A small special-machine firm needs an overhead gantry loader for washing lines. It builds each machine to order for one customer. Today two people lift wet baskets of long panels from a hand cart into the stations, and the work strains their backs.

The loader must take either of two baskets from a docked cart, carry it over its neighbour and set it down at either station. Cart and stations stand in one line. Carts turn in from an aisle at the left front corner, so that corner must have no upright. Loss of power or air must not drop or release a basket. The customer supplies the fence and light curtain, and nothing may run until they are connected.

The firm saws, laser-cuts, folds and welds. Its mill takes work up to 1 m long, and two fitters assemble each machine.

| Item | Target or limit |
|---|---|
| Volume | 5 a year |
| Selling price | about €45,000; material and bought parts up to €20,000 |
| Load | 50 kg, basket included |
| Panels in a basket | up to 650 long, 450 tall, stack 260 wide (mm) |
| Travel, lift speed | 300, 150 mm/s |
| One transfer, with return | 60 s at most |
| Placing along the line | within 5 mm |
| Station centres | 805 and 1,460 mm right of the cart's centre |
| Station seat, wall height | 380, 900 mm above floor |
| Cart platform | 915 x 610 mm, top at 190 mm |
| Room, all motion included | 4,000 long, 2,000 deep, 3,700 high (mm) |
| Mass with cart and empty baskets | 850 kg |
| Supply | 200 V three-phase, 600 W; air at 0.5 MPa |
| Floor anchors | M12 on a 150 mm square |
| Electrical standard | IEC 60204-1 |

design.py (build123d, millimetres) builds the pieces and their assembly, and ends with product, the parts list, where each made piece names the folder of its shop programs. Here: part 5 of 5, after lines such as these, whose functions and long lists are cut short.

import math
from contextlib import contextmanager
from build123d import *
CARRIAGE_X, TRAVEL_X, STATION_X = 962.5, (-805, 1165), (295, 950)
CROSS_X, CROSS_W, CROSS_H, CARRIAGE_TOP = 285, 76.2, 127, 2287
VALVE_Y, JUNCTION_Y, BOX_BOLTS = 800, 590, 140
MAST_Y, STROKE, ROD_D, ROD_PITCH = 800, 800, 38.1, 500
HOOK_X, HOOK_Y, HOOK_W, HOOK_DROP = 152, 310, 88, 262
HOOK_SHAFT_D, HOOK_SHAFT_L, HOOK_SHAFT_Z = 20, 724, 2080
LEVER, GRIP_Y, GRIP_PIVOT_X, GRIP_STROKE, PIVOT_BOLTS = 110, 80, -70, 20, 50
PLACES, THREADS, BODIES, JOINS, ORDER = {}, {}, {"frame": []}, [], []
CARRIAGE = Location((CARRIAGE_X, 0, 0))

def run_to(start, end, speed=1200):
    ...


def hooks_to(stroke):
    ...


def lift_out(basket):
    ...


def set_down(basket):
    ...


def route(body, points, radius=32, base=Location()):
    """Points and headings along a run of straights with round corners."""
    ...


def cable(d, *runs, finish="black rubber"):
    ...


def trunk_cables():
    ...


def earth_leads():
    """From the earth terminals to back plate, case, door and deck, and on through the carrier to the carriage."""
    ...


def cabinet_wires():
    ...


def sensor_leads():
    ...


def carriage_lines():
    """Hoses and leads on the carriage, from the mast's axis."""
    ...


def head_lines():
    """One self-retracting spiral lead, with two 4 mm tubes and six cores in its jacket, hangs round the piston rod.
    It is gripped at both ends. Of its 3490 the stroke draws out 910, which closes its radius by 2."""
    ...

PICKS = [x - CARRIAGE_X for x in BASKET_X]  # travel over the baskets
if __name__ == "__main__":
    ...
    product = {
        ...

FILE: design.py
        "tools": [{"on": "Head plate-1", "at": [CARRIAGE_X, MAST_Y, HOOK_SHAFT_Z - HOOK_DROP], "payload_kg": 50}],
        # 200 V three-phase, 10 A: plug, three-core cord and green earth lead, breaker; both contactors in series; behind them
        #   the inverter (3 A, 4.5 A peak) with its motor cable (4 x 1.5 mm2), and the brake relay (0.2 A) with its brake cable.
        # 24 V, 2.5 A from the power supply, 2.0 A drawn. Always live: controller, safety and guard relays, door buttons and lamps, signal tower;
        #   19-core cable to the sensor hub (13 proximity switches, cart switch, a socket each); pressure switch; cylinder switches.
        # Switched 24 V, only through the safety relay: contactor coils, the inverter's torque enable, the dump valve (4-core lead shared with the
        #   pressure switch) and the controller's valve outputs (16-core cable to the junction box: 5 valve coils, 2 lift and 4 grip switches).
        # Terminal row: 19 + 16 + 4 cores, 8 door returns and 4 feeds take 51 of its 60 ways, and 5 earth leads 5 of its 6 earth terminals.
        # Stop switch and guard relay lie in series in both channels. The site's gate switch, light curtain and stop button at the dock plug into
        #   the guard socket; nothing runs while it is empty. A stop takes the motor's torque and the brake's supply at once, and vents the air:
        #   brake and rod lock close by their springs, the pilot checks trap the lift, and the load keeps the hooks shut. The controller is told and
        #   drops its cycle. The relay closes again only on the blue button, if both contactors have opened; the green one then starts.
        # Air, 0.5 MPa: coupling, service unit, 10 mm hose through the carrier, manifold; from there to the lift (0.2 MPa downward), the rod lock
        #   and, by the spiral lead, both grip cylinders.
        "cables": [*trunk_cables(), *earth_leads(), *cabinet_wires(), *sensor_leads(), *carriage_lines(), *head_lines(),
                   cable(6, route("carriage", [(CROSS_X + 18, y, CARRIAGE_TOP + 20) for y in (JUNCTION_Y + 60, VALVE_Y - 60)], base=CARRIAGE))],
        "order": ORDER,
        "show": [
            *run_to(0, PICKS[0]), hooks_to(GRIP_STROKE), *lift_out("left basket"), *set_down("left basket"),
            *run_to(*PICKS), *lift_out("right basket"),
        ],
        "carries": [{"on": [f"Hook arm-{k}" for k in range(1, 9)], "newtons": 490}],
        # In service 16 M12 and 4 M10 anchors hold feet and dock to the floor; they belong to the site and are left out
        "mounted": [f"{piece}-{k}" for piece in ("Foot", "Floor bracket") for k in range(1, 5)],
        "stands": False,
        "spec": {"grams": 620000, "volts": 200, "watts": 600, "mates": [["Foot-1", "holes 150"]]},
    }
